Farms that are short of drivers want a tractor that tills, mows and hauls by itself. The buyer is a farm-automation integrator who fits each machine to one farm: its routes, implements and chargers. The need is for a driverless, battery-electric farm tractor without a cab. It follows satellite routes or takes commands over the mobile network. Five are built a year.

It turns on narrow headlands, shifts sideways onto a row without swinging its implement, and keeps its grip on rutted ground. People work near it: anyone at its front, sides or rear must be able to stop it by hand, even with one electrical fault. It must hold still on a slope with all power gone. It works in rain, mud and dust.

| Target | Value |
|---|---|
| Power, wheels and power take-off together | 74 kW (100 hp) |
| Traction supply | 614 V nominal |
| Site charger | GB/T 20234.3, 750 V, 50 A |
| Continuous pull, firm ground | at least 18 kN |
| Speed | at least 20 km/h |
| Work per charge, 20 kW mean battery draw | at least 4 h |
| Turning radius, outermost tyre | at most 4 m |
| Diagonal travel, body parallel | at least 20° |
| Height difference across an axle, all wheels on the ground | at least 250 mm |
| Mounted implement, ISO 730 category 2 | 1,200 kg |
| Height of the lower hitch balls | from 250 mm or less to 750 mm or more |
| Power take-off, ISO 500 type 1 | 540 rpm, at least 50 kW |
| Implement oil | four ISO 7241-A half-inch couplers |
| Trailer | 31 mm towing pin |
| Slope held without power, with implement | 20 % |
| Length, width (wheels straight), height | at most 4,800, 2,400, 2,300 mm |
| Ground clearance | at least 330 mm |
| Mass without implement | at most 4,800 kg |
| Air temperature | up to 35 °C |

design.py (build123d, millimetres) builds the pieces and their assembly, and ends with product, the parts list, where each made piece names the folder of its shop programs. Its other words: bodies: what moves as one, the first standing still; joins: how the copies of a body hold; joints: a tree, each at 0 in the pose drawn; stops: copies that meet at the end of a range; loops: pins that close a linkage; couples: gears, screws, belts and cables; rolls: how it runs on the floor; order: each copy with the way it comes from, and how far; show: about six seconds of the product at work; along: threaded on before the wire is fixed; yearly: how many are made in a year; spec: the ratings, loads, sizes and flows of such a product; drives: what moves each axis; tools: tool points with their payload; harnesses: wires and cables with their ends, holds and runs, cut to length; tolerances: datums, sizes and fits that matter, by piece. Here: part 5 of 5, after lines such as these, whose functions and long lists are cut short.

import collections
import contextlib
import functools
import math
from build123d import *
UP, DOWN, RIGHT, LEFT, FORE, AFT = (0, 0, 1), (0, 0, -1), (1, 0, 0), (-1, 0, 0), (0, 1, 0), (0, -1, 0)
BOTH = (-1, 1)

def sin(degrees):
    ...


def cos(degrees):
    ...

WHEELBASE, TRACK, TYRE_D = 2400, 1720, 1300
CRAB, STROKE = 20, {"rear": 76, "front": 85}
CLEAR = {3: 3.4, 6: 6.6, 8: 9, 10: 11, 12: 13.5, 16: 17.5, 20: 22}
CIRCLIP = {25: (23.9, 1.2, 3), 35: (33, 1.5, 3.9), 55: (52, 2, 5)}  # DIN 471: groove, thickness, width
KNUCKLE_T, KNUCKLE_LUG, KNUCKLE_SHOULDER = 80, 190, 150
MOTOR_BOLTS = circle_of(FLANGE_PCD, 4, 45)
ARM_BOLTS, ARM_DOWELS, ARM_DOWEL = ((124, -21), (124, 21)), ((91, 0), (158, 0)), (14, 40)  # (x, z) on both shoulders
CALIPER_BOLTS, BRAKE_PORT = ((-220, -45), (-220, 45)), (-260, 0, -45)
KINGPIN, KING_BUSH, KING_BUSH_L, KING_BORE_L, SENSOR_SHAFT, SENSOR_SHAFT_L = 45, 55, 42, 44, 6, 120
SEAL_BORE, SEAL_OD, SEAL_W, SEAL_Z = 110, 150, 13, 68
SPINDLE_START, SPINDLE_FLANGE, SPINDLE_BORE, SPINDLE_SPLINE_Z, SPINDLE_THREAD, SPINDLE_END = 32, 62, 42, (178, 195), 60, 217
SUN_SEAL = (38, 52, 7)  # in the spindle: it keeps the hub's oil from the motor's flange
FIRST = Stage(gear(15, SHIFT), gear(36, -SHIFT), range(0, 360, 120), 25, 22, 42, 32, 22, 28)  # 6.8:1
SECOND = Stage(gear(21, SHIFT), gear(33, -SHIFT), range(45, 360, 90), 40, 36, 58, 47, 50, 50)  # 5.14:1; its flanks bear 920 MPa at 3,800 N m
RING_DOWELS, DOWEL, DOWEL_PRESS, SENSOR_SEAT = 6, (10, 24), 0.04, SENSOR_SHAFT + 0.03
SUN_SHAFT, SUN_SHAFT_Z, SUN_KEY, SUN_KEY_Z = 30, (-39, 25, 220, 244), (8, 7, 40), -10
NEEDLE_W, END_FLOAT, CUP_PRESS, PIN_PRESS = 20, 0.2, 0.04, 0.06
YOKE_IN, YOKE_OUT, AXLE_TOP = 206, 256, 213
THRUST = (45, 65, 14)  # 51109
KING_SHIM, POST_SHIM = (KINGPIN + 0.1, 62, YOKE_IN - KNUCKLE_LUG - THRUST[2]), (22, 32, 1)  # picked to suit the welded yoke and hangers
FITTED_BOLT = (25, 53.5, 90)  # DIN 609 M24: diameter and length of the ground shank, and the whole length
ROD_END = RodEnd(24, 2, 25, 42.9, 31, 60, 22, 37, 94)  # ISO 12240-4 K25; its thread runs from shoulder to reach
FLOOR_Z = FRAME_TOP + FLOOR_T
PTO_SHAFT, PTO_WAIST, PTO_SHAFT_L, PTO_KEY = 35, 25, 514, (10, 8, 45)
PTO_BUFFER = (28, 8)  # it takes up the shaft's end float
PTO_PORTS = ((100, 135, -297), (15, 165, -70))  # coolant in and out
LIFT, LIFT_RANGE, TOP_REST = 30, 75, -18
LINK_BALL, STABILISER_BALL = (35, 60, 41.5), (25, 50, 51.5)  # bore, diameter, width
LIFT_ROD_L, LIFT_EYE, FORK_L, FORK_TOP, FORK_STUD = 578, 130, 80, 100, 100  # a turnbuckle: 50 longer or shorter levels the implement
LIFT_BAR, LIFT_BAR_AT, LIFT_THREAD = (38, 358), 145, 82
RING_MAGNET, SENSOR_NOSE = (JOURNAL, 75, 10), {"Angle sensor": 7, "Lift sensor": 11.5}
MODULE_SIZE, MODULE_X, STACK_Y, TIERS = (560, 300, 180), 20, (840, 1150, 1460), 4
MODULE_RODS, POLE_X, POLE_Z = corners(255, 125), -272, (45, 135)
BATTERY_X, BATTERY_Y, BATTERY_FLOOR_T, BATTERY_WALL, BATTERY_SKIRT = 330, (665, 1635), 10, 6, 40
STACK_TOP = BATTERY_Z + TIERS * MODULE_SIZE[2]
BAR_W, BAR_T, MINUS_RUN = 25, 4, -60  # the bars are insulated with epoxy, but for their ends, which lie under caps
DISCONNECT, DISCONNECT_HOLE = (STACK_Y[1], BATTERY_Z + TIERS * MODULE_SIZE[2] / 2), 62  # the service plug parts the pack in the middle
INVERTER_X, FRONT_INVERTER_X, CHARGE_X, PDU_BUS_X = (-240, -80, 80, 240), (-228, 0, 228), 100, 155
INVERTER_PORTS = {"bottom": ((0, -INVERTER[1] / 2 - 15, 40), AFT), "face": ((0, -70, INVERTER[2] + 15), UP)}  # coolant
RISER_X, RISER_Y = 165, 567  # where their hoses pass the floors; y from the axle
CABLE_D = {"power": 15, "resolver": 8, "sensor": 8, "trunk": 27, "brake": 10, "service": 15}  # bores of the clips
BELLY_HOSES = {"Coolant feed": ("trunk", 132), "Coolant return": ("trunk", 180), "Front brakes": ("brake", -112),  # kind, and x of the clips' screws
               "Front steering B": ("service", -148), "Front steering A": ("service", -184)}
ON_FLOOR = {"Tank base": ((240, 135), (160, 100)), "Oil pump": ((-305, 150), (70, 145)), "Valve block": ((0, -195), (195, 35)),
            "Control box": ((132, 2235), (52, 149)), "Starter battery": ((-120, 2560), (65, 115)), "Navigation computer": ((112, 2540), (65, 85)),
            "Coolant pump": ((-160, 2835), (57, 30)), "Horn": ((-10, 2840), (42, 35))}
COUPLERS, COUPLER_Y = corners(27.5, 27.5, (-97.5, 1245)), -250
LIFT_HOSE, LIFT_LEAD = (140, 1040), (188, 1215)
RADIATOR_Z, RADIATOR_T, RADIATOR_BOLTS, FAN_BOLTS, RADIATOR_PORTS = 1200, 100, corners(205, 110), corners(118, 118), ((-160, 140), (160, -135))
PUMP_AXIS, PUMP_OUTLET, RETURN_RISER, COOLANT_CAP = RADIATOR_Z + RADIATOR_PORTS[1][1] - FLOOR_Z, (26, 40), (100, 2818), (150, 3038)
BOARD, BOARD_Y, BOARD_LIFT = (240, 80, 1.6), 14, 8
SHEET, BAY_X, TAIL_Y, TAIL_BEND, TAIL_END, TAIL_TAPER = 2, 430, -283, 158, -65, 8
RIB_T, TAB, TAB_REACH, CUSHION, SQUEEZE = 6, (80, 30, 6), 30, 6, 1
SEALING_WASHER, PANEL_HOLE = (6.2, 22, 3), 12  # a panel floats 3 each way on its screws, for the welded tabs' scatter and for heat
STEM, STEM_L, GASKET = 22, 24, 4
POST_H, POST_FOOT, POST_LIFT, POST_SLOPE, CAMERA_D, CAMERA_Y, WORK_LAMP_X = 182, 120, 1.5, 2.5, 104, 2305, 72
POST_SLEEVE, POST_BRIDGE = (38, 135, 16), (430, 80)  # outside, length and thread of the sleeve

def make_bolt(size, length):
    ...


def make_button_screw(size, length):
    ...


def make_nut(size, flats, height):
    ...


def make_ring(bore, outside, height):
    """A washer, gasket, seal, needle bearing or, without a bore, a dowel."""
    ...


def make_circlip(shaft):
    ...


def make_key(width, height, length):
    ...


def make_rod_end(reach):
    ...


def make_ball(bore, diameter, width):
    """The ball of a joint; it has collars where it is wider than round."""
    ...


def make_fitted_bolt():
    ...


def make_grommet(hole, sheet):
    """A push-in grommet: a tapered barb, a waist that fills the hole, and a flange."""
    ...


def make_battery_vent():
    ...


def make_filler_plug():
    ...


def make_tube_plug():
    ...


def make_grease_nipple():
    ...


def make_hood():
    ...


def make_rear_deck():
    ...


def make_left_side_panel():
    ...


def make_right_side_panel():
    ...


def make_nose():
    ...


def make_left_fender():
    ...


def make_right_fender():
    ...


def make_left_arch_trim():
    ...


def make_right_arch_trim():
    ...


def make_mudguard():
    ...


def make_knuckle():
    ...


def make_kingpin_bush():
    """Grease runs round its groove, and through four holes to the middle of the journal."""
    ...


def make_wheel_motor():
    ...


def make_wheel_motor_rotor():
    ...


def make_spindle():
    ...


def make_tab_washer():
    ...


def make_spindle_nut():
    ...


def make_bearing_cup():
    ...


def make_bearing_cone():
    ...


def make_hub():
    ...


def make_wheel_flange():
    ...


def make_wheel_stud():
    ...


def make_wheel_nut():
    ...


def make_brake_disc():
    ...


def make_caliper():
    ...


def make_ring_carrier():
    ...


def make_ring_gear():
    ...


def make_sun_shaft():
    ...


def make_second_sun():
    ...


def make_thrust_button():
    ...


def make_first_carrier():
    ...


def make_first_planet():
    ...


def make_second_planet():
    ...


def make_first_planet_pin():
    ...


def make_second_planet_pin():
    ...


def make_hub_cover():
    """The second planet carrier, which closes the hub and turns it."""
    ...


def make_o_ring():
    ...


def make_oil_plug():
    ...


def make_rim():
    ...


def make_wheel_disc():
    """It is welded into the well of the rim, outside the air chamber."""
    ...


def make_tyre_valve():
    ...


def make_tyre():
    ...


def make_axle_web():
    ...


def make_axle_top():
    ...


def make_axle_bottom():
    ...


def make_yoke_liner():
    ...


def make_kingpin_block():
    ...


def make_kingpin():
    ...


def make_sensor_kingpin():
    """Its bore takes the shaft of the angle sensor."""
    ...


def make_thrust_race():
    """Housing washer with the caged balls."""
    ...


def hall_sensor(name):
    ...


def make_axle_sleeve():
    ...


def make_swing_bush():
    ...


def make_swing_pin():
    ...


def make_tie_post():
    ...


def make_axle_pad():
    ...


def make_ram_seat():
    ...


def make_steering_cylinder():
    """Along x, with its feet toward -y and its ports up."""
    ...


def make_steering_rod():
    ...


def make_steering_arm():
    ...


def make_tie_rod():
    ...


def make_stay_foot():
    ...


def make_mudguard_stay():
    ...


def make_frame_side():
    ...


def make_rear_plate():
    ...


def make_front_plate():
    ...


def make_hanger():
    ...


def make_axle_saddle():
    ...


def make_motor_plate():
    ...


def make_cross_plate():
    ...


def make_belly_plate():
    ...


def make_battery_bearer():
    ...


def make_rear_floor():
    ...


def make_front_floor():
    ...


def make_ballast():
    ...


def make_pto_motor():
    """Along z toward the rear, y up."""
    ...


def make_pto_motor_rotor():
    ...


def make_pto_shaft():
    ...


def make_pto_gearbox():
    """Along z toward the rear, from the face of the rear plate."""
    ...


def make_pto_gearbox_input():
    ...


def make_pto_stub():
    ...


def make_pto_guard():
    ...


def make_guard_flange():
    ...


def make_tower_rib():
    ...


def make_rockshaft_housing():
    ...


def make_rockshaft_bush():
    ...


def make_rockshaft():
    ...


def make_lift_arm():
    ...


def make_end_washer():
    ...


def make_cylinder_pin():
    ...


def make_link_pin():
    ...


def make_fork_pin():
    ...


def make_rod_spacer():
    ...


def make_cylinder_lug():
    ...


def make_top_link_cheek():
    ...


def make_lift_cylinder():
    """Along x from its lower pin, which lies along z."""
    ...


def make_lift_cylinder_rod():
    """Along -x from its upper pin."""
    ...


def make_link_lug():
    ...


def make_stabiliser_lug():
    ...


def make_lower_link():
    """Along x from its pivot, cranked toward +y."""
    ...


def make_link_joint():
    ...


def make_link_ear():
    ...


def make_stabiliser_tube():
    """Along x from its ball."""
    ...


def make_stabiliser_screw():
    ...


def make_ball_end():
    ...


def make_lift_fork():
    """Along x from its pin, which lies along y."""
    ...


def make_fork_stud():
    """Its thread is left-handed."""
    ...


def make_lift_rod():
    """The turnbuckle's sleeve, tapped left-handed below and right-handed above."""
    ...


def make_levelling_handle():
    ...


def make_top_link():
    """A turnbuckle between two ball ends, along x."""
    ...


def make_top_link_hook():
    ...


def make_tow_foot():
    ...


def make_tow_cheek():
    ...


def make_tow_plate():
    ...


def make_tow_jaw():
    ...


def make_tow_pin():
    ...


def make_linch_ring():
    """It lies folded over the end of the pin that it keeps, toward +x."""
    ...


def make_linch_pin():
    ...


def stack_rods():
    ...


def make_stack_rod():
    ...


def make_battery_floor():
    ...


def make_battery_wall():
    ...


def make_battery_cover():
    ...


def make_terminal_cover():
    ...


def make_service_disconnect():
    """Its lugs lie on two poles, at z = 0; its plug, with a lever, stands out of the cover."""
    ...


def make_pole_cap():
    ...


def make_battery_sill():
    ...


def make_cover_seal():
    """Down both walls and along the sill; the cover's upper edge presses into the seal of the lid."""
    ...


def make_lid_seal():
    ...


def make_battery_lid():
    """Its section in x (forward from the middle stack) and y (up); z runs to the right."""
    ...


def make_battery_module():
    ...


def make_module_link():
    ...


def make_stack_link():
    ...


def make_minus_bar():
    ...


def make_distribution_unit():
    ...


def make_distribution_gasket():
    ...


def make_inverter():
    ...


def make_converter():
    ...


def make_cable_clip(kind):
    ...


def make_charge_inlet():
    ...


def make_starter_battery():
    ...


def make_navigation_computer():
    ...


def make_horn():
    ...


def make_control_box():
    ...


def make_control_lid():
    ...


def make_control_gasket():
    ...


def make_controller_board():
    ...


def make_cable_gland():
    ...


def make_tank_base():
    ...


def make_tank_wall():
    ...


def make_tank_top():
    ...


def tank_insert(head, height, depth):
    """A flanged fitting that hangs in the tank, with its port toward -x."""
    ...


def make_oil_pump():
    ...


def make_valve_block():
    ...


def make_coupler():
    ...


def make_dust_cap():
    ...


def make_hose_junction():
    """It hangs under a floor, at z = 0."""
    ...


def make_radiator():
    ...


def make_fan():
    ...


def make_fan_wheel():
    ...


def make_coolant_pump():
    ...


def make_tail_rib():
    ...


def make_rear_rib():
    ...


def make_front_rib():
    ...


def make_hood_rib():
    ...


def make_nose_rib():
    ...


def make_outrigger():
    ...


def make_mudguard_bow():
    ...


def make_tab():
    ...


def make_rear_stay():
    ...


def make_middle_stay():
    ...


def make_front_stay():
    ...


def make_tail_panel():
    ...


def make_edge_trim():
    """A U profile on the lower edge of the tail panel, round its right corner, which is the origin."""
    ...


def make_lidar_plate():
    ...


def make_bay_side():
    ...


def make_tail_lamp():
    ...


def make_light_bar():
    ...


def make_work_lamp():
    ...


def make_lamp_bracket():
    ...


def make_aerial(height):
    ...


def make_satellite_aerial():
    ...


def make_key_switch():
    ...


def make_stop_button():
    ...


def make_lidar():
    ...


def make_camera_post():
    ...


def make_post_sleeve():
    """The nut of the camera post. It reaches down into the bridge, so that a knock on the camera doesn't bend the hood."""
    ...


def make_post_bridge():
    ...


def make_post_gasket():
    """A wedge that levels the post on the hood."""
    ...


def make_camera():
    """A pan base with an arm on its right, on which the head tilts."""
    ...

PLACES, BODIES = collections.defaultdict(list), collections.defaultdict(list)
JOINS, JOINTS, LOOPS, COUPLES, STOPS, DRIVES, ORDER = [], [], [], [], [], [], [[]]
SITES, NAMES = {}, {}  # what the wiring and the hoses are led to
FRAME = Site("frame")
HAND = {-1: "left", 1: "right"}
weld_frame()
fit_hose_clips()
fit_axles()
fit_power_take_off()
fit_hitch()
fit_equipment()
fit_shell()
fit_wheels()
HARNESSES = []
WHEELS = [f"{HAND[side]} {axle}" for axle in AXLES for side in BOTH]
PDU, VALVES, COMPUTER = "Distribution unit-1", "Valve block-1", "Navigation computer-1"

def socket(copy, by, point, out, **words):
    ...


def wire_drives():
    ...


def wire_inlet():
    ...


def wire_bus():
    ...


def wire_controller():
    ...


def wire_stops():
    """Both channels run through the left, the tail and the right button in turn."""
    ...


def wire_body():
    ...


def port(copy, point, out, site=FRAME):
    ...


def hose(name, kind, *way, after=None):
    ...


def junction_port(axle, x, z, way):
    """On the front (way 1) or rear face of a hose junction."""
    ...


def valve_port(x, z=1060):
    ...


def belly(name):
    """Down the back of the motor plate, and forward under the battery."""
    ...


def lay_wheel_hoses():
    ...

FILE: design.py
def lay_coolant_hoses():
    for name, x in (("Coolant feed", 41), ("Coolant return", 71), ("Front brakes", -68)):
        hose(name, BELLY_HOSES[name][0], junction_port("rear", x, 972, 1), (x, 120, 972), *belly(name), (x, 2200, 972), junction_port("front", x, 972, -1), after="Top link-1")
    jacket = lambda k: socket("PTO motor-1", "fitting", PTO_PORTS[k], FORE)
    cold_plate = lambda rib, x, where: socket(NAMES[rib, x], "fitting", *INVERTER_PORTS[where])
    hose("Rear inverter feed", "coolant", junction_port("rear", -20, 972, 1), (-20, 260, 972), (-130, 480, 930), (-RISER_X, RISER_Y, FLOOR_Z), cold_plate("rear", INVERTER_X[0], "bottom"))
    for k, where in enumerate(("face", "bottom", "face")):
        hose(f"Rear inverter link {k + 1}", "coolant", *(cold_plate("rear", x, where) for x in INVERTER_X[k:k + 2]))
    hose("PTO coolant feed", "coolant", cold_plate("rear", INVERTER_X[-1], "bottom"), (RISER_X, RISER_Y, FLOOR_Z), jacket(0))
    hose("PTO coolant return", "coolant", junction_port("rear", 10, 972, 1), (10, 260, 972), jacket(1), after="Top link-1")
    for name, side, x in (("feed", -1, -20), ("return", 1, 10)):
        hose(f"Front inverter {name}", "coolant", junction_port("front", x, 972, -1), (x, 2200, 972), (side * 130, 1920, 930), (side * RISER_X, WHEELBASE - RISER_Y, FLOOR_Z),
             cold_plate("front", side * FRONT_INVERTER_X[-1], "bottom"))
    hose("Front inverter link", "coolant", *(cold_plate("front", x, "face") for x in FRONT_INVERTER_X[::2]))
    radiator = lambda k: socket("Radiator-1", "fitting", (*RADIATOR_PORTS[k], -30), DOWN)
    hose("Pump outlet", "main", socket("Coolant pump-1", "fitting", (*PUMP_OUTLET, -12), DOWN), junction_port("front", -66, 850, 1))
    hose("Radiator inlet", "main", junction_port("front", 66, 850, 1), (*RETURN_RISER, FLOOR_Z), (135, 2825, 1230), radiator(0))
    hose("Radiator outlet", "main", radiator(1), socket("Coolant pump-1", "fitting", (0, 78, PUMP_AXIS), FORE, after=NAMES["last fitting"]), after="Radiator-1")


def lay_oil_hoses():
    hose("Suction", "suction", socket("Suction strainer-1", "fitting", (-40, 0, 60), LEFT), (-65, 110, 1285), socket("Oil pump-1", "fitting", (50, -125, 100), RIGHT))
    hose("Pressure", "pressure", socket("Oil pump-1", "fitting", (0, -175, 100), AFT), socket(VALVES, "fitting", (-170, 0, 100), LEFT))
    hose("Oil return", "return", valve_port(20, 1130), (20, -10, 1250), (100, 100, 1450), socket("Return filter-1", "fitting", (-40, 0, 60), LEFT))
    hose("Brakes", "brake", valve_port(-45) | {"after": NAMES["last fitting"]}, (-45, -100, 1015), junction_port("rear", -45, 972, 1), after="Top link-1")
    ram = lambda number, x: socket(f"Steering cylinder-{number}", "fitting", (x, 0, 60), UP)
    hose("Rear steering A", "service", valve_port(-155), (-155, 60, 1060), (-155, 150, 980), ram(1, -124))
    hose("Rear steering B", "service", valve_port(-135), (-135, 60, 1060), (-135, 140, 980), (0, 140, 830), ram(1, 124))
    for name, x, end in (("Front steering A", -112, 124), ("Front steering B", -90, -124)):
        hose(name, "service", valve_port(x), (x, 60, 1060), (x, 200, 970), *belly(name), (-end, 2130, 660), ram(2, end))
    for number, side in enumerate(BOTH, 1):
        hose(f"{HAND[side].title()} lift", "service", port(VALVES, (side * LIFT_HOSE[0], COUPLER_Y, LIFT_HOSE[1]), AFT), (side * LIFT_HOSE[0], -375, 950),
             socket(f"Lift cylinder-{number}", "fitting", (105, 64, 0), RIGHT))


wire_drives()
wire_inlet()
wire_bus()
wire_controller()
wire_stops()
wire_body()
lay_wheel_hoses()
lay_coolant_hoses()
lay_oil_hoses()


# ---------------------------------------------------------------- pieces

def made(material, finish, *names):
    return {name: {"folder": name.lower().replace(" ", "_"), "material": material, "finish": finish} for name in names}


def bought(name, material, finish, grams, *threads, **words):
    return {"bought": name, "material": material, "finish": finish, "grams": grams, **({"threads": [t for row in threads for t in row]} if threads else {}), **words}


def threads(male, size, pitch, length, points, along):
    return [{"male": male, "d": size, "pitch": pitch, "from": list(p), "to": list(Vector(p) + Vector(along) * length)} for p in points]


def fitting(name, finish, grams):
    return bought(name, "PC", finish, grams, threads(True, STEM, 1.5, STEM_L, [(0, 0, 0)], DOWN))


STEEL, BLACK, SILVER, TEAL = "structural steel S355", "#17181a paint", "#d9dde3 paint", "#0a5a68 paint"
WHEEL_MOTOR = "permanent-magnet motor 600 V 18.5 kW, 118 N m, 236 N m peak, 4000 rpm, liquid-cooled, with mounting ears, resolver and thermistor"
PTO_DRIVE = "permanent-magnet motor 600 V 62 kW, 200 N m, 295 N m peak, 3000 rpm, liquid-cooled, with resolver and thermistor"
PTO_GEARBOX = "planetary gearbox 5.5:1, 1600 N m, oil bath, with 1 3/8 inch six-spline stub"
HUB_BEARING, KING_BEARING = "tapered roller bearing ISO 355 3EB080 (80 x 140 x 28.25)", "axial ball bearing DIN 711 (45 x 65 x 14)"
STEERING_RAM = "double-rod hydraulic cylinder 60/40 x 230, 160 bar, foot-mounted, with lock valves"
LIFT_RAM = "single-acting hydraulic cylinder 56/36 x 240, 160 bar, with breather and holding valve"
TIE_END, LIFT_END = "spherical rod end ISO 12240-4 K25, M24 x 2", "ball eye for lift rods, bore 25, M24 x 2 x 130"
LINK_END = "weld-on ball joint for the tractor end of lower links, bore 35, hardened, with PTFE liner"
STABILISER = "lower link stabiliser, self-locking turnbuckle with two ball ends, bore 25"
FAN = "radiator fan 280 mm, 12 V 180 W, 1500 m3/h at 150 Pa"

PIECES = {
    **{name: words | {"inside": BLACK} for name, words in (made("ASA", SILVER, "Hood", "Rear deck", "Left side panel", "Right side panel", "Left fender", "Right fender")
                                                           | made("ASA", TEAL, "Nose") | made("ASA", "#6d7276 paint", "Mudguard")).items()},
    **made("steel DC01", TEAL, "Tail panel"),
    **made("steel DC01", BLACK, "Bay side", "Battery cover", "Terminal cover"),
    **made("aluminium 6061-T6", "#f2f2f0 paint", "Camera post"),
    **made(STEEL, "#e4e6ea paint", "Wheel disc"),
    **made(STEEL, BLACK, "Frame side", "Belly plate", "Cross plate", "Motor plate", "Hanger", "Axle saddle", "Battery bearer", "Rear plate", "Front plate", "Rear floor",
           "Front floor", "Ballast", "Tail rib", "Rear rib", "Front rib", "Hood rib", "Nose rib", "Outrigger", "Tab", "Rear stay", "Middle stay", "Front stay",
           "Axle web", "Axle top", "Axle bottom", "Yoke liner", "Kingpin block", "Axle sleeve", "Tie post", "Axle pad", "Ram seat", "Knuckle", "Steering arm", "Tie rod",
           "Hub", "Wheel flange", "Post bridge", "Stay foot", "Mudguard stay", "Mudguard bow", "Tower rib", "Rockshaft housing", "Top link cheek", "Top link hook",
           "Cylinder lug", "Lift arm", "End washer", "Lower link", "Link lug", "Link ear", "Stabiliser lug", "Lift fork", "Fork stud", "Lift rod", "Levelling handle",
           "Rod spacer", "Tow foot", "Tow cheek", "Tow plate", "Tow jaw", "PTO guard", "Guard flange", "Battery floor", "Battery sill", "Tank base", "Tank wall", "Tank top", "Lamp bracket", "Lidar plate"),
    **made("mild steel S235", BLACK, "Battery wall", "Battery lid"),
    **made("alloy steel 42CrMo4", BLACK, "Hub cover"),
    **made("alloy steel 42CrMo4", "steel", "Spindle", "Ring carrier", "Ring gear", "First carrier"),
    **made("alloy steel 42CrMo4", "blackened steel", "Kingpin", "Sensor kingpin", "Swing pin", "Rockshaft", "PTO shaft", "Cylinder pin", "Link pin", "Fork pin", "Tow pin"),
    **made("case-hardening steel 16MnCr5", "steel", "Sun shaft", "Second sun", "First planet", "Second planet", "First planet pin", "Second planet pin"),
    **made("phosphor bronze", "bronze", "Kingpin bush", "Swing bush", "Rockshaft bush", "Thrust button"),
    **made("steel C45", "steel", "Brake disc"),
    **made("copper", "#e8701a paint", "Module link", "Stack link", "Minus bar"),
    **made("aluminium 6061-T6", "aluminium", "Control box", "Control lid", "Post sleeve"),
    **made("rubber EPDM", "black rubber", "Control gasket", "Distribution gasket"),
    **made("FR4", "green", "Controller board"),

    "Wheel motor": bought(WHEEL_MOTOR, "aluminium", BLACK, 32000),
    "Wheel motor rotor": bought(WHEEL_MOTOR, "steel", "steel", 18000),
    "PTO motor": bought(PTO_DRIVE, "aluminium", BLACK, 52000, threads(False, 12, 1.75, 24, [(*p, 0) for p in MOTOR_BOLTS], DOWN)),
    "PTO motor rotor": bought(PTO_DRIVE, "steel", "steel", 32000),
    "PTO gearbox": bought(PTO_GEARBOX, "cast iron", BLACK, 24000),
    "PTO gearbox input": bought(PTO_GEARBOX, "steel", "steel", 2700),
    "PTO stub": bought(PTO_GEARBOX, "steel", "blackened steel", 8000),
    "Bearing cup": bought(HUB_BEARING, "steel", "steel", 520),
    "Bearing cone": bought(HUB_BEARING, "steel", "steel", 1130),
    "Thrust race": bought(KING_BEARING, "steel", "steel", 90),
    "Thrust shaft washer": bought(KING_BEARING, "steel", "steel", 50),
    "First needle bearing": bought("drawn cup needle bearing HK2520, 25 x 32 x 20", "steel", "steel", 33),
    "Second needle bearing": bought("drawn cup needle bearing HK4020, 40 x 47 x 20", "steel", "steel", 54),
    "First thrust washer": bought("axial bearing washer AS2542, 25 x 42 x 1", "steel", "steel", 7),
    "Second thrust washer": bought("axial bearing washer AS4060, 40 x 60 x 1", "steel", "steel", 12),
    "Hub seal": bought("cassette shaft seal 110 x 150 x 13, NBR", "rubber NBR", "black rubber", 260),
    "Sun seal": bought("radial shaft seal 38 x 52 x 7, FKM", "rubber FKM", "black rubber", 16),
    "Dust ring": bought("dust seal ring 64 x 76 x 16, NBR", "rubber NBR", "black rubber", 25),
    "Kingpin shim": bought("kingpin shim 45 x 62 x 2", "steel", "steel", 22),
    "Post shim": bought("shim ring DIN 988 22 x 32 x 1", "steel", "steel", 3),
    "O-ring": {"bought": "ORING 248x3"},
    "Oil plug": bought("screw plug M16x1.5, with captive NBR seal", "steel", "blackened steel", 22, threads(True, 16, 1.5, 12, [(0, 0, 0)], DOWN)),
    "Grease nipple": bought("cone grease nipple M10 x 1", "steel", "zinc steel", 7, threads(True, 10, 1, 5.5, [(0, 0, 0)], DOWN)),
    "Spindle nut": bought("slotted lock nut KM12, M60 x 2", "steel", "steel", 170, threads(False, SPINDLE_THREAD, 2, 11, [(0, 0, 0)], UP)),
    "Tab washer": bought("tab washer MB12", "steel", "steel", 25),
    "Caliper": bought("brake caliper, spring-applied and oil-released, 45 kN, for a 15 mm disc", "cast iron", BLACK, 7500,
                      threads(False, 16, 2, 36, [(*p, KNUCKLE_T / 2) for p in CALIPER_BOLTS], UP)),
    "Wheel stud": bought("knurled wheel stud M20 x 1.5 x 60", "steel", "blackened steel", 195, threads(True, 20, 1.5, 42, [(0, 0, 60)], DOWN)),
    "Wheel nut": bought("flanged wheel nut M20 x 1.5", "steel", "blackened steel", 105, threads(False, 20, 1.5, 22, [(0, 0, 0)], UP)),
    "Tyre": bought("tractor tyre 14.9-26 R-1, 12 ply, 2,300 kg, tubeless", "rubber", "black rubber", 72000),
    "Rim": bought("rolled drop-centre rim W13 x 26, without disc", STEEL, "#e4e6ea paint", 38000),
    "Tyre valve": bought("snap-in tyre valve TR415, for a 16 mm hole", "rubber", "black rubber", 14),
    "Steering cylinder": bought(STEERING_RAM, "steel", BLACK, 9800),
    "Steering rod": bought(STEERING_RAM, "steel", "chrome", 7700),
    "Lift cylinder": bought(LIFT_RAM, "steel", BLACK, 6900),
    "Lift cylinder rod": bought(LIFT_RAM, "steel", "steel", 5200),
    **{name: bought(kind, "steel", "blackened steel", grams, threads(True, ROD_END.size, ROD_END.pitch, reach - ROD_END.shoulder, [(reach, 0, 0)], LEFT))
       for name, kind, reach, grams in (("Rod end", TIE_END, ROD_END.reach, 481), ("Lift eye", LIFT_END, LIFT_EYE, 610))},
    "Rod end ball": bought(TIE_END, "steel", "steel", 169),
    "Lift eye ball": bought(LIFT_END, "steel", "steel", 169),
    "Fitted bolt": bought("fitted bolt DIN 609 M24 x 90, class 10.9", "steel", "blackened steel", 440, threads(True, 24, 3, FITTED_BOLT[2] - FITTED_BOLT[1], [(0, 0, -FITTED_BOLT[2])], UP)),
    "Washer M24": bought("hardened washer 25 x 44 x 4, 300 HV", "steel", "blackened steel", 32),
    "Lock nut M24": bought("all-metal prevailing-torque nut DIN 980 M24, class 10", "steel", "zinc steel", 120, threads(False, 24, 3, 24, [(0, 0, 0)], UP)),
    "Link joint": bought(LINK_END, "steel", BLACK, 1250),
    "Link joint ball": bought(LINK_END, "steel", "steel", 520),
    "Stabiliser tube": bought(STABILISER, "steel", BLACK, 1900),
    "Stabiliser screw": bought(STABILISER, "steel", "blackened steel", 1100),
    "Stabiliser ball": bought(STABILISER, "steel", "steel", 360),
    "Ball end": bought("weld-on ball end for lower links, category 2", "steel", BLACK, 1500),
    "Top link": bought("top link, category 2, M27, 520 to 740 long", "steel", BLACK, 4800),
    "Linch pin": bought("linch pin 8 mm with ring clip", "steel", "zinc steel", 24),
    "Linch ring": bought("linch pin 8 mm with ring clip", "spring steel", "zinc steel", 11, flexible=True),
    **{f"Circlip {d}": bought(f"shaft circlip DIN 471 {d} x {t}, groove {groove} x {t + 0.1:.3g}", "spring steel", "blackened steel", round(d * t * w / 45, 1), flexible=True)
       for d, (groove, t, w) in CIRCLIP.items()},
    "Sun key": bought("parallel key DIN6885 A 8x7x40", "steel", "steel", 17),
    "PTO key": bought("parallel key DIN6885 A 10x8x45", "steel", "steel", 27),

    "Battery module": bought("lithium iron phosphate module 51.2 V 172 Ah, with fuse, cell protection monitor and thermistors", "aluminium", "#3a5f8a paint", 56000,
                             threads(False, 8, 1.25, 15, [(POLE_X - MODULE_X, 0, z) for z in POLE_Z], RIGHT)),
    "Distribution unit": bought("high-voltage distribution unit 750 V 200 A, IP67, with main and charge contactors, precharge, fuses, interlock, insulation monitor and wireless battery manager", "aluminium",
                                "aluminium", 22000, threads(False, 8, 1.25, 15, [(POLE_X, y, STACK_TOP + POLE_Z[0]) for y in STACK_Y[1:]], RIGHT)),
    "Service disconnect": bought("manual service disconnect 750 V 250 A, touch-proof, with fuse and interlock contact", "PA6", "#e8701a plastic", 520),
    "Pole cap": bought("insulating cap for M8 terminal bolts, 1000 V, EPDM", "rubber EPDM", "#e8701a plastic", 5),
    "Inverter": bought("motor inverter 750 V 55 A, 110 A peak, liquid-cooled, CAN, safe torque off", "aluminium", "aluminium", 9500),
    "PTO inverter": bought("motor inverter 750 V 120 A, 200 A peak, liquid-cooled, CAN, safe torque off", "aluminium", "aluminium", 11500),
    "Converter": bought("isolated DC-DC converter 600 V to 13.8 V 50 A, convection-cooled, CAN", "aluminium", "aluminium", 6500),
    "Charge inlet": bought("DC charging inlet GB/T 20234.3, 750 V 50 A, with earth, plug detection, CAN and flap", "PA6", "black plastic", 700),
    "Starter battery": bought("AGM battery 12 V 40 Ah, in a power box with four relays and plug-in fuses of 60, 20, 15, 15, 15 and 5 A", "PP", "black plastic", 14000),
    "Horn": bought("disc horn 12 V 36 W, 110 dB", "steel", BLACK, 450),
    "Navigation computer": bought("navigation computer 12 V 30 W, with RTK receiver, inertial unit and 5G modem", "aluminium", "dark grey paint", 2600),
    **{name: bought(f"Hall angle sensor 5 V for {magnet}, M10 x 1, with lead", "PA6", "black plastic", 45, threads(True, 10, 1, SENSOR_NOSE[name], [(0, 0, 0)], DOWN))
       for name, magnet in (("Angle sensor", "a shaft end"), ("Lift sensor", "a through shaft"))},
    "Cover seal": bought("self-adhesive closed-cell EPDM foam strip 22 x 6, cut to length", "foam", "black rubber", 45),
    "Lid seal": bought("self-adhesive closed-cell EPDM foam strip 16 x 8, cut to length", "foam", "black rubber", 60),
    "Bar pad": bought("rubber pad 25 x 12, adhesive on both faces, EPDM", "rubber EPDM", "black rubber", 7),
    "Shaft buffer": bought("self-adhesive rubber disc 28 x 8, NBR", "rubber NBR", "black rubber", 6),
    "Battery vent": bought("push-in rubber pressure vent for a 44 mm hole, EPDM", "rubber EPDM", "black rubber", 12),
    **{f"Cable clip {d}": bought(f"cushioned cable clip DIN 3016, {d} mm, M6", "steel", "blackened steel", 6 + d // 2) for d in CABLE_D.values()},
    **{f"Grommet {hole}": bought(f"push-in rubber grommet for a {hole} mm hole, EPDM", "rubber EPDM", "black rubber", round(hole / 5)) for hole in (18, 44, DISCONNECT_HOLE)},
    "Tube plug": bought("ribbed rubber plug for tube 25 x 2.5", "rubber EPDM", "black rubber", 7),
    "Filler plug": bought("rubber blanking plug with pull tab, for an 80 mm hole, EPDM", "rubber EPDM", "#c8ccd0 plastic", 50),
    "Edge trim": bought("edge trim, U profile 8 x 16 for 2 mm sheet, EPDM, cut to length", "rubber EPDM", "#2c2f33 plastic", 40),
    "Cable gland": {"bought": "GLAND M16"},
    "Oil pump": bought("motor pump 600 V 15 kW, oil-cooled, gear pump 16 ccm, 45 l/min at 160 bar", "aluminium", BLACK, 33000),
    "Valve block": bought("hydraulic valve block 160 bar 60 l/min, six sections 12 V 10 A, with steering priority, relief valve, accumulator and CAN driver", "aluminium", BLACK, 26000,
                          threads(False, 22, 1.5, 16, [(x, COUPLER_Y - ON_FLOOR["Valve block"][0][1], z - FLOOR_Z) for x, z in COUPLERS], FORE)),
    "Coupler": bought("hydraulic quick coupler ISO 7241-A 1/2, M22 x 1.5", "steel", "blackened steel", 330, threads(True, 22, 1.5, 13, [(0, 0, 0)], DOWN)),
    "Dust cap": bought("dust cap for 1/2 coupler", "rubber", "#b3202c plastic", 20),
    "Return filter": bought("tank-top return filter 80 l/min, with breather and filler", "aluminium", "aluminium", 1500),
    "Suction strainer": bought("tank-top suction pipe with strainer", "steel", "zinc steel", 1100),
    "Hose junction": bought("hose manifold for coolant and brake oil", "aluminium", BLACK, 5500),
    "Radiator": bought("aluminium radiator 384 x 330 x 100, 270 W/K, with header tank", "aluminium", BLACK, 7800),
    "Fan": bought(FAN, "PA6", "black plastic", 1100),
    "Fan wheel": bought(FAN, "PA6", "black plastic", 350),
    "Coolant pump": bought("coolant pump 12 V 120 W, 40 l/min at 0.7 bar", "PA6", "black plastic", 1400),

    "Tail lamp": fitting("LED tail lamp 12 V 3 W", "#e23a4c plastic", 330),
    "Light bar": fitting("LED marker lamp 12 V 2 W", "#c9d6da plastic", 70),
    "Work lamp": fitting("twin LED work lamp 12 V 12 W", "#c4c8c6 plastic", 420),
    "Short aerial": fitting("5G whip aerial 95 mm", "black plastic", 40),
    "Long aerial": fitting("radio whip aerial 150 mm", "black plastic", 50),
    "Satellite aerial": fitting("GNSS survey aerial 135 mm", "#f2f2f0 plastic", 380),
    "Key switch": fitting("key switch 22 mm, 12 V 3 A", "black plastic", 60),
    "Stop button": fitting("compact emergency stop button 22 mm, 40 mm head, 2 NC, with M12 socket", "#c0281e plastic", 50),
    "Lidar": fitting("solid-state lidar 12 V 8 W", "black plastic", 500),
    "Camera": fitting("pan-tilt network camera 12 V 6 W, weatherproof", "#f2f2f0 plastic", 1200),
    "Left arch trim": bought("wheel arch flare profile 72 mm, EPDM, cut to length", "rubber EPDM", "#2c2f33 plastic", 2100),
    "Right arch trim": bought("wheel arch flare profile 72 mm, EPDM, cut to length, right", "rubber EPDM", "#2c2f33 plastic", 2100),
    "Gasket": bought("rubber washer 22 x 34 x 4, EPDM", "rubber EPDM", "black rubber", 3),
    "Post gasket": bought("self-adhesive rubber wedge pad 22 x 120, 2.5 degrees, EPDM", "rubber EPDM", "#f2f2f0 plastic", 75),
    "Cushion": bought("self-adhesive rubber washer 6.6 x 28 x 6, EPDM", "rubber EPDM", "black rubber", 4),
    "Sealing washer": bought("sealing washer 6.2 x 22 x 3, EPDM bonded to a stainless back", "rubber EPDM", "#c8ccd0 plastic", 3),
    "Panel nut": bought("thin panel nut M22x1.5, hexagon 27, 3 thick, brass", "brass", "brass", 6, threads(False, STEM, 1.5, 3, [(0, 0, 0)], UP)),
    "Panel screw": {"bought": "ISO7380 M6x20"},
    "Tail screw": {"bought": "ISO7380 M6x10", "finish": "blackened steel"},
    "Board screw": {"bought": "ISO7380 M3x14"},
    "Board spacer": bought("spacer sleeve 3.2 x 6 x 8, nylon", "PA6", "white plastic", 0.2),
    "Stack rod": {"bought": "ROD M10x745"},
    "Nut M10": {"bought": "ISO4032 M10"},
    "Jam nut": {"bought": "ISO4035 M24x2", "finish": "blackened steel"},
    "Dowel": bought("hardened dowel pin ISO 8734, 10 m6 x 24", "steel", "steel", 15),
    "Arm dowel": bought("hardened dowel pin DIN 6325, 14 m6 x 40", "steel", "steel", 48),
    "Sensor shaft": bought("ground stainless shaft 6 m6 x 120", "stainless steel 304", "steel", 27),
    "Magnet": {"bought": "MAGNET 6x3"},  # magnetised across its diameter
    "Ring magnet": bought("bonded NdFeB ring magnet 70 x 75 x 10, magnetised across its diameter", "steel", "blackened steel", 34),
    **{name: {"bought": name.replace("Bolt", "ISO4017"), "finish": "blackened steel"} for name in PLACES if name.startswith("Bolt")},
}
PIECES["Camera post"]["threads"] = threads(True, STEM, 1.5, STEM_L, [(0, 0, 0)], DOWN) + threads(False, STEM, 1.5, 28, [(0, 0, POST_H)], DOWN)
PIECES["Post sleeve"]["threads"] = threads(False, STEM, 1.5, POST_SLEEVE[2], [(0, 0, 0)], UP)
PIECES["Battery floor"]["threads"] = threads(False, 10, 1.5, BATTERY_FLOOR_T, [(*p, 0) for p in stack_rods()], UP)
PIECES["Lift rod"]["threads"] = threads(False, ROD_END.size, ROD_END.pitch, LIFT_THREAD, [(0, 0, 0), (0, 0, LIFT_BAR[1] - LIFT_THREAD)], UP)
PIECES["Fork stud"]["threads"] = threads(True, ROD_END.size, ROD_END.pitch, LIFT_THREAD, [(0, 0, FORK_STUD)], DOWN)


def copies(piece, shape):
    return [place * shape for place in PLACES[piece]]


if __name__ == "__main__":
    assembly = Compound(children=[
        *copies("Hood", make_hood()),  # Hood
        *copies("Rear deck", make_rear_deck()),  # Rear deck
        *copies("Left side panel", make_left_side_panel()),  # Left side panel
        *copies("Right side panel", make_right_side_panel()),  # Right side panel
        *copies("Left fender", make_left_fender()),  # Left fender
        *copies("Right fender", make_right_fender()),  # Right fender
        *copies("Nose", make_nose()),  # Nose
        *copies("Mudguard", make_mudguard()),  # Mudguard
        *copies("Tail panel", make_tail_panel()),  # Tail panel
        *copies("Bay side", make_bay_side()),  # Bay side
        *copies("Battery cover", make_battery_cover()),  # Battery cover
        *copies("Terminal cover", make_terminal_cover()),  # Terminal cover
        *copies("Camera post", make_camera_post()),  # Camera post
        *copies("Wheel disc", make_wheel_disc()),  # Wheel disc
        *copies("Frame side", make_frame_side()),  # Frame side
        *copies("Belly plate", make_belly_plate()),  # Belly plate
        *copies("Cross plate", make_cross_plate()),  # Cross plate
        *copies("Motor plate", make_motor_plate()),  # Motor plate
        *copies("Hanger", make_hanger()),  # Hanger
        *copies("Axle saddle", make_axle_saddle()),  # Axle saddle
        *copies("Battery bearer", make_battery_bearer()),  # Battery bearer
        *copies("Rear plate", make_rear_plate()),  # Rear plate
        *copies("Front plate", make_front_plate()),  # Front plate
        *copies("Rear floor", make_rear_floor()),  # Rear floor
        *copies("Front floor", make_front_floor()),  # Front floor
        *copies("Ballast", make_ballast()),  # Ballast
        *copies("Tail rib", make_tail_rib()),  # Tail rib
        *copies("Rear rib", make_rear_rib()),  # Rear rib
        *copies("Front rib", make_front_rib()),  # Front rib
        *copies("Hood rib", make_hood_rib()),  # Hood rib
        *copies("Nose rib", make_nose_rib()),  # Nose rib
        *copies("Outrigger", make_outrigger()),  # Outrigger
        *copies("Tab", make_tab()),  # Tab
        *copies("Rear stay", make_rear_stay()),  # Rear stay
        *copies("Middle stay", make_middle_stay()),  # Middle stay
        *copies("Front stay", make_front_stay()),  # Front stay
        *copies("Axle web", make_axle_web()),  # Axle web
        *copies("Axle top", make_axle_top()),  # Axle top
        *copies("Axle bottom", make_axle_bottom()),  # Axle bottom
        *copies("Yoke liner", make_yoke_liner()),  # Yoke liner
        *copies("Kingpin block", make_kingpin_block()),  # Kingpin block
        *copies("Axle sleeve", make_axle_sleeve()),  # Axle sleeve
        *copies("Tie post", make_tie_post()),  # Tie post
        *copies("Axle pad", make_axle_pad()),  # Axle pad
        *copies("Ram seat", make_ram_seat()),  # Ram seat
        *copies("Knuckle", make_knuckle()),  # Knuckle
        *copies("Steering arm", make_steering_arm()),  # Steering arm
        *copies("Tie rod", make_tie_rod()),  # Tie rod
        *copies("Hub", make_hub()),  # Hub
        *copies("Wheel flange", make_wheel_flange()),  # Wheel flange
        *copies("Post bridge", make_post_bridge()),  # Post bridge
        *copies("Stay foot", make_stay_foot()),  # Stay foot
        *copies("Mudguard stay", make_mudguard_stay()),  # Mudguard stay
        *copies("Mudguard bow", make_mudguard_bow()),  # Mudguard bow
        *copies("Tower rib", make_tower_rib()),  # Tower rib
        *copies("Rockshaft housing", make_rockshaft_housing()),  # Rockshaft housing
        *copies("Top link cheek", make_top_link_cheek()),  # Top link cheek
        *copies("Top link hook", make_top_link_hook()),  # Top link hook
        *copies("Cylinder lug", make_cylinder_lug()),  # Cylinder lug
        *copies("Lift arm", make_lift_arm()),  # Lift arm
        *copies("End washer", make_end_washer()),  # End washer
        *copies("Lower link", make_lower_link()),  # Lower link
        *copies("Link lug", make_link_lug()),  # Link lug
        *copies("Link ear", make_link_ear()),  # Link ear
        *copies("Stabiliser lug", make_stabiliser_lug()),  # Stabiliser lug
        *copies("Lift fork", make_lift_fork()),  # Lift fork
        *copies("Fork stud", make_fork_stud()),  # Fork stud
        *copies("Lift rod", make_lift_rod()),  # Lift rod
        *copies("Levelling handle", make_levelling_handle()),  # Levelling handle
        *copies("Rod spacer", make_rod_spacer()),  # Rod spacer
        *copies("Tow foot", make_tow_foot()),  # Tow foot
        *copies("Tow cheek", make_tow_cheek()),  # Tow cheek
        *copies("Tow plate", make_tow_plate()),  # Tow plate
        *copies("Tow jaw", make_tow_jaw()),  # Tow jaw
        *copies("PTO guard", make_pto_guard()),  # PTO guard
        *copies("Guard flange", make_guard_flange()),  # Guard flange
        *copies("Battery floor", make_battery_floor()),  # Battery floor
        *copies("Battery sill", make_battery_sill()),  # Battery sill
        *copies("Tank base", make_tank_base()),  # Tank base
        *copies("Tank wall", make_tank_wall()),  # Tank wall
        *copies("Tank top", make_tank_top()),  # Tank top
        *copies("Lamp bracket", make_lamp_bracket()),  # Lamp bracket
        *copies("Lidar plate", make_lidar_plate()),  # Lidar plate
        *copies("Battery wall", make_battery_wall()),  # Battery wall
        *copies("Battery lid", make_battery_lid()),  # Battery lid
        *copies("Hub cover", make_hub_cover()),  # Hub cover
        *copies("Spindle", make_spindle()),  # Spindle
        *copies("Ring carrier", make_ring_carrier()),  # Ring carrier
        *copies("Ring gear", make_ring_gear()),  # Ring gear
        *copies("First carrier", make_first_carrier()),  # First carrier
        *copies("Kingpin", make_kingpin()),  # Kingpin
        *copies("Sensor kingpin", make_sensor_kingpin()),  # Sensor kingpin
        *copies("Swing pin", make_swing_pin()),  # Swing pin
        *copies("Rockshaft", make_rockshaft()),  # Rockshaft
        *copies("PTO shaft", make_pto_shaft()),  # PTO shaft
        *copies("Cylinder pin", make_cylinder_pin()),  # Cylinder pin
        *copies("Link pin", make_link_pin()),  # Link pin
        *copies("Fork pin", make_fork_pin()),  # Fork pin
        *copies("Tow pin", make_tow_pin()),  # Tow pin
        *copies("Sun shaft", make_sun_shaft()),  # Sun shaft
        *copies("Second sun", make_second_sun()),  # Second sun
        *copies("First planet", make_first_planet()),  # First planet
        *copies("Second planet", make_second_planet()),  # Second planet
        *copies("First planet pin", make_first_planet_pin()),  # First planet pin
        *copies("Second planet pin", make_second_planet_pin()),  # Second planet pin
        *copies("Kingpin bush", make_kingpin_bush()),  # Kingpin bush
        *copies("Swing bush", make_swing_bush()),  # Swing bush
        *copies("Rockshaft bush", make_rockshaft_bush()),  # Rockshaft bush
        *copies("Thrust button", make_thrust_button()),  # Thrust button
        *copies("Brake disc", make_brake_disc()),  # Brake disc
        *copies("Module link", make_module_link()),  # Module link
        *copies("Stack link", make_stack_link()),  # Stack link
        *copies("Minus bar", make_minus_bar()),  # Minus bar
        *copies("Control box", make_control_box()),  # Control box
        *copies("Control lid", make_control_lid()),  # Control lid
        *copies("Post sleeve", make_post_sleeve()),  # Post sleeve
        *copies("Control gasket", make_control_gasket()),  # Control gasket
        *copies("Distribution gasket", make_distribution_gasket()),  # Distribution gasket
        *copies("Controller board", make_controller_board()),  # Controller board
        *copies("Wheel motor", make_wheel_motor()),  # Wheel motor
        *copies("Wheel motor rotor", make_wheel_motor_rotor()),  # Wheel motor rotor
        *copies("PTO motor", make_pto_motor()),  # PTO motor
        *copies("PTO motor rotor", make_pto_motor_rotor()),  # PTO motor rotor
        *copies("PTO gearbox", make_pto_gearbox()),  # PTO gearbox
        *copies("PTO gearbox input", make_pto_gearbox_input()),  # PTO gearbox input
        *copies("PTO stub", make_pto_stub()),  # PTO stub
        *copies("Bearing cup", make_bearing_cup()),  # Bearing cup
        *copies("Bearing cone", make_bearing_cone()),  # Bearing cone
        *copies("Thrust race", make_thrust_race()),  # Thrust race
        *copies("Thrust shaft washer", make_ring(*THRUST[:2], 4)),  # Thrust shaft washer
        *copies("First needle bearing", make_ring(FIRST.pin, FIRST.bore, NEEDLE_W)),  # First needle bearing
        *copies("Second needle bearing", make_ring(SECOND.pin, SECOND.bore, NEEDLE_W)),  # Second needle bearing
        *copies("First thrust washer", make_ring(FIRST.pin + 0.1, 42, 1)),  # First thrust washer
        *copies("Second thrust washer", make_ring(SECOND.pin + 0.1, 60, 1)),  # Second thrust washer
        *copies("Hub seal", make_ring(SEAL_BORE, SEAL_OD + 0.3, SEAL_W)),  # Hub seal
        *copies("Sun seal", make_ring(SUN_SEAL[0], SUN_SEAL[1] + 0.3, SUN_SEAL[2])),  # Sun seal
        *copies("Dust ring", make_ring(THRUST[1] - 1, 76, YOKE_IN - KNUCKLE_LUG)),  # Dust ring
        *copies("Kingpin shim", make_ring(*KING_SHIM)),  # Kingpin shim
        *copies("Post shim", make_ring(*POST_SHIM)),  # Post shim
        *copies("O-ring", make_o_ring()),  # O-ring
        *copies("Oil plug", make_oil_plug()),  # Oil plug
        *copies("Grease nipple", make_grease_nipple()),  # Grease nipple
        *copies("Spindle nut", make_spindle_nut()),  # Spindle nut
        *copies("Tab washer", make_tab_washer()),  # Tab washer
        *copies("Caliper", make_caliper()),  # Caliper
        *copies("Wheel stud", make_wheel_stud()),  # Wheel stud
        *copies("Wheel nut", make_wheel_nut()),  # Wheel nut
        *copies("Tyre", make_tyre()),  # Tyre
        *copies("Rim", make_rim()),  # Rim
        *copies("Tyre valve", make_tyre_valve()),  # Tyre valve
        *copies("Steering cylinder", make_steering_cylinder()),  # Steering cylinder
        *copies("Steering rod", make_steering_rod()),  # Steering rod
        *copies("Lift cylinder", make_lift_cylinder()),  # Lift cylinder
        *copies("Lift cylinder rod", make_lift_cylinder_rod()),  # Lift cylinder rod

        *copies("Rod end", make_rod_end(ROD_END.reach)),  # Rod end
        *copies("Rod end ball", make_ball(ROD_END.bore, ROD_END.ball, ROD_END.ball_w)),  # Rod end ball
        *copies("Lift eye", make_rod_end(LIFT_EYE)),  # Lift eye
        *copies("Lift eye ball", make_ball(ROD_END.bore, ROD_END.ball, ROD_END.ball_w)),  # Lift eye ball
        *copies("Fitted bolt", make_fitted_bolt()),  # Fitted bolt
        *copies("Washer M24", make_ring(25, 44, 4)),  # Washer M24
        *copies("Lock nut M24", make_nut(24, 36, 24)),  # Lock nut M24
        *copies("Link joint", make_link_joint()),  # Link joint
        *copies("Link joint ball", make_ball(*LINK_BALL)),  # Link joint ball
        *copies("Stabiliser tube", make_stabiliser_tube()),  # Stabiliser tube
        *copies("Stabiliser screw", make_stabiliser_screw()),  # Stabiliser screw
        *copies("Stabiliser ball", make_ball(*STABILISER_BALL)),  # Stabiliser ball
        *copies("Ball end", make_ball_end()),  # Ball end
        *copies("Top link", make_top_link()),  # Top link
        *copies("Linch pin", make_linch_pin()),  # Linch pin
        *copies("Linch ring", make_linch_ring()),  # Linch ring
        *copies("Circlip 25", make_circlip(25)),  # Circlip 25
        *copies("Circlip 35", make_circlip(35)),  # Circlip 35
        *copies("Circlip 55", make_circlip(55)),  # Circlip 55
        *copies("Sun key", make_key(*SUN_KEY)),  # Sun key
        *copies("PTO key", make_key(*PTO_KEY)),  # PTO key
        *copies("Battery module", make_battery_module()),  # Battery module
        *copies("Distribution unit", make_distribution_unit()),  # Distribution unit
        *copies("Service disconnect", make_service_disconnect()),  # Service disconnect
        *copies("Pole cap", make_pole_cap()),  # Pole cap
        *copies("Inverter", make_inverter()),  # Inverter
        *copies("PTO inverter", make_inverter()),  # PTO inverter
        *copies("Converter", make_converter()),  # Converter
        *copies("Charge inlet", make_charge_inlet()),  # Charge inlet
        *copies("Starter battery", make_starter_battery()),  # Starter battery
        *copies("Horn", make_horn()),  # Horn
        *copies("Navigation computer", make_navigation_computer()),  # Navigation computer
        *copies("Angle sensor", hall_sensor("Angle sensor")),  # Angle sensor
        *copies("Lift sensor", hall_sensor("Lift sensor")),  # Lift sensor
        *copies("Cover seal", make_cover_seal()),  # Cover seal
        *copies("Lid seal", make_lid_seal()),  # Lid seal
        *copies("Bar pad", make_ring(0, BAR_W, MODULE_X - MODULE_SIZE[0] / 2 - POLE_X)),  # Bar pad
        *copies("Shaft buffer", make_ring(0, *PTO_BUFFER)),  # Shaft buffer
        *copies("Battery vent", make_battery_vent()),  # Battery vent
        *copies("Cable clip 15", make_cable_clip("power")),  # Cable clip 15
        *copies("Cable clip 8", make_cable_clip("resolver")),  # Cable clip 8
        *copies("Cable clip 27", make_cable_clip("trunk")),  # Cable clip 27
        *copies("Cable clip 10", make_cable_clip("brake")),  # Cable clip 10
        *copies("Grommet 18", make_grommet(18, SHEET)),  # Grommet 18
        *copies("Grommet 44", make_grommet(44, RIB_T)),  # Grommet 44
        *copies("Grommet 62", make_grommet(DISCONNECT_HOLE, SHEET)),  # Grommet 62
        *copies("Tube plug", make_tube_plug()),  # Tube plug
        *copies("Filler plug", make_filler_plug()),  # Filler plug
        *copies("Edge trim", make_edge_trim()),  # Edge trim
        *copies("Cable gland", make_cable_gland()),  # Cable gland
        *copies("Oil pump", make_oil_pump()),  # Oil pump
        *copies("Valve block", make_valve_block()),  # Valve block
        *copies("Coupler", make_coupler()),  # Coupler
        *copies("Dust cap", make_dust_cap()),  # Dust cap
        *copies("Return filter", tank_insert(70, 90, 200)),  # Return filter
        *copies("Suction strainer", tank_insert(48, 84, 350)),  # Suction strainer
        *copies("Hose junction", make_hose_junction()),  # Hose junction
        *copies("Radiator", make_radiator()),  # Radiator
        *copies("Fan", make_fan()),  # Fan
        *copies("Fan wheel", make_fan_wheel()),  # Fan wheel
        *copies("Coolant pump", make_coolant_pump()),  # Coolant pump
        *copies("Tail lamp", make_tail_lamp()),  # Tail lamp
        *copies("Light bar", make_light_bar()),  # Light bar
        *copies("Work lamp", make_work_lamp()),  # Work lamp
        *copies("Short aerial", make_aerial(95)),  # Short aerial
        *copies("Long aerial", make_aerial(150)),  # Long aerial
        *copies("Satellite aerial", make_satellite_aerial()),  # Satellite aerial
        *copies("Key switch", make_key_switch()),  # Key switch
        *copies("Stop button", make_stop_button()),  # Stop button
        *copies("Lidar", make_lidar()),  # Lidar
        *copies("Camera", make_camera()),  # Camera
        *copies("Left arch trim", make_left_arch_trim()),  # Left arch trim
        *copies("Right arch trim", make_right_arch_trim()),  # Right arch trim
        *copies("Gasket", make_ring(STEM, 34, GASKET)),  # Gasket
        *copies("Post gasket", make_post_gasket()),  # Post gasket
        *copies("Cushion", make_ring(CLEAR[6], 28, CUSHION)),  # Cushion
        *copies("Sealing washer", make_ring(*SEALING_WASHER)),  # Sealing washer
        *copies("Panel nut", make_nut(STEM, 27, 3)),  # Panel nut
        *copies("Panel screw", make_button_screw(6, 20)),  # Panel screw
        *copies("Tail screw", make_button_screw(6, 10)),  # Tail screw
        *copies("Board screw", make_button_screw(3, 14)),  # Board screw
        *copies("Board spacer", make_ring(3.2, 6, BOARD_LIFT)),  # Board spacer
        *copies("Stack rod", make_stack_rod()),  # Stack rod
        *copies("Nut M10", make_nut(10, 16, 8.4)),  # Nut M10
        *copies("Jam nut", make_nut(ROD_END.size, 36, 12)),  # Jam nut
        *copies("Dowel", make_ring(0, *DOWEL)),  # Dowel
        *copies("Arm dowel", make_ring(0, *ARM_DOWEL)),  # Arm dowel
        *copies("Sensor shaft", make_ring(0, SENSOR_SHAFT, SENSOR_SHAFT_L)),  # Sensor shaft
        *copies("Magnet", make_ring(0, 6, 3)),  # Magnet
        *copies("Ring magnet", make_ring(*RING_MAGNET)),  # Ring magnet
        *copies("Bolt M6x12", make_bolt(6, 12)),  # Bolt M6x12
        *copies("Bolt M8x16", make_bolt(8, 16)),  # Bolt M8x16
        *copies("Bolt M16x40", make_bolt(16, 40)),  # Bolt M16x40
        *copies("Bolt M16x45", make_bolt(16, 45)),  # Bolt M16x45
        *copies("Bolt M12x35", make_bolt(12, 35)),  # Bolt M12x35
        *copies("Bolt M10x40", make_bolt(10, 40)),  # Bolt M10x40
        *copies("Bolt M16x110", make_bolt(16, 110)),  # Bolt M16x110
        *copies("Bolt M16x50", make_bolt(16, 50)),  # Bolt M16x50
        *copies("Bolt M10x30", make_bolt(10, 30)),  # Bolt M10x30
        *copies("Bolt M20x50", make_bolt(20, 50)),  # Bolt M20x50
        *copies("Bolt M20x40", make_bolt(20, 40)),  # Bolt M20x40
        *copies("Bolt M20x220", make_bolt(20, 220)),  # Bolt M20x220
        *copies("Bolt M12x40", make_bolt(12, 40)),  # Bolt M12x40
        *copies("Bolt M16x35", make_bolt(16, 35)),  # Bolt M16x35
        *copies("Bolt M12x30", make_bolt(12, 30)),  # Bolt M12x30
        *copies("Bolt M6x10", make_bolt(6, 10)),  # Bolt M6x10
        *copies("Bolt M6x16", make_bolt(6, 16)),  # Bolt M6x16
    ])

STRAIGHT = {axle: -stroke for axle, stroke in STROKE.items()}

product = {
    "name": "Driverless electric tractor",
    "yearly": 5,
    "pieces": PIECES,
    "bodies": dict(BODIES),
    "joins": JOINS,
    "joints": JOINTS,
    "loops": LOOPS,
    "couples": COUPLES,
    "stops": STOPS,
    "drives": DRIVES,
    # The dowel holes of each pair are drilled and step-reamed through both pieces, clamped as they sit
    "tolerances": {"together": [["Ring gear", "Ring carrier"], ["Hub cover", "Hub"], ["Steering arm", "Knuckle"]]},
    "tools": [{"on": ball, "at": SITES[ball].point(0, 0, 0), "payload_kg": 600} for ball in ("Ball end-1", "Ball end-2")],
    "rolls": {"along": [sin(CRAB), cos(CRAB), 0], "wheels": [[f"{corner} wheel", NAMES[corner, "tyre"]] for corner in WHEELS]},
    # Supply rails
    # 614 V, 160 A: twelve modules in series, by insulated bars and the service disconnect to the contactors and fuses of the distribution unit;
    #   both poles float, and "Interlock" opens the contactors before the plug parts. Wheels and power take-off share 74 kW.
    #   "... feed": 31 A to each wheel inverter, 108 A to that of the power take-off, 27 A to that of the oil pump, 1.5 A to the converter.
    #   "... motor" and "... resolver": from each inverter to its motor. "Charge lead": 50 A and earth from the inlet; "Earth lead" bonds the frame;
    #   "Charge signals": plug detection, CAN and wake-up for the battery manager, which bars driving while a plug is in.
    # 12 V, 48 A: converter, "Converter output", starter battery with its fuses. Each of these has a fuse and a cable of its own from there:
    #   "Valve supply" 10 A (fuse 15), "Fan" 15 A (20), "Coolant pump" 10 A (15), "Horn" 3 A (5), all by relays that J2 works; "Supply" 10 A (15) to J3.
    #   The key switch ("Lamp loom", "Body lead", J9) closes K3 for the logic, the navigation computer (J4, 4.3 A) and the bus (J8, 2.5 A).
    #   Low-side switches drive the tail, marker and work lamps (J9). The computer feeds the camera and both lidars and takes the four aerials.
    # 5 V, 0.1 A: U1 on the board, for the logic and the front steering sensor (J5).
    # "Bus 1" to "Bus 9" carry CAN, ENABLE and 12 V for logic only, through inverters, converter and distribution unit to the valve block, whose driver
    #   works the steering, lift, coupler and brake valves and reads the rear steering and lift sensors.
    # Each of four stop buttons (nose J1; both fenders and tail J7) drops K1 and K2, which stay off until they are reset; the horn sounds before a start.
    #   K1 takes ENABLE from inverters and valve driver. K2 takes MAIN, by other cables, from the contactors (J6) and the relay of "Valve supply" (J2).
    #   Either alone cuts the torque and lets springs close the four brakes.
    # Oil, 45 l/min at 160 bar: tank, "Suction", pump, "Pressure", valve block, "Oil return", filter; steering takes 13 l/min first, the hitch 18.
    # Coolant, 40 l/min: pump, the two hose junctions, six branches, radiator. The branches: each wheel motor, the front inverters, and the rear
    #   inverters with the motor of the power take-off. 6.5 kW of loss keep it at 59 deg C on a day of 35.
    "harnesses": HARNESSES,
    "order": ORDER[0],
    "show": [
        {"move": {"roll": 800, "fan": 720}, "seconds": 1.2},
        {"move": {"lift": -LIFT_RANGE, "top link": 25, "left spread": 0, "right spread": 0}, "seconds": 1},
        {"move": {"roll": 1800, "pto": 1080, "fan": 1440}, "seconds": 1.5, "steady": True},
        {"move": {"lift": 0, "top link": 0}, "seconds": 1},
        {"move": {"rear steering": STRAIGHT["rear"] - 90, "front steering": STRAIGHT["front"] + 90}, "seconds": 0.8},
        {"move": {"rear steering": STRAIGHT["rear"] + 90, "front steering": STRAIGHT["front"] - 90}, "seconds": 1},
        {"move": {"rear steering": 0, "front steering": 0}, "seconds": 0.8}],
    "spec": {"grams": 4.1e6, "volts": 614, "watts": 74000,
             "mates": [["Wheel flange-1", "PCD 350"]]},
}
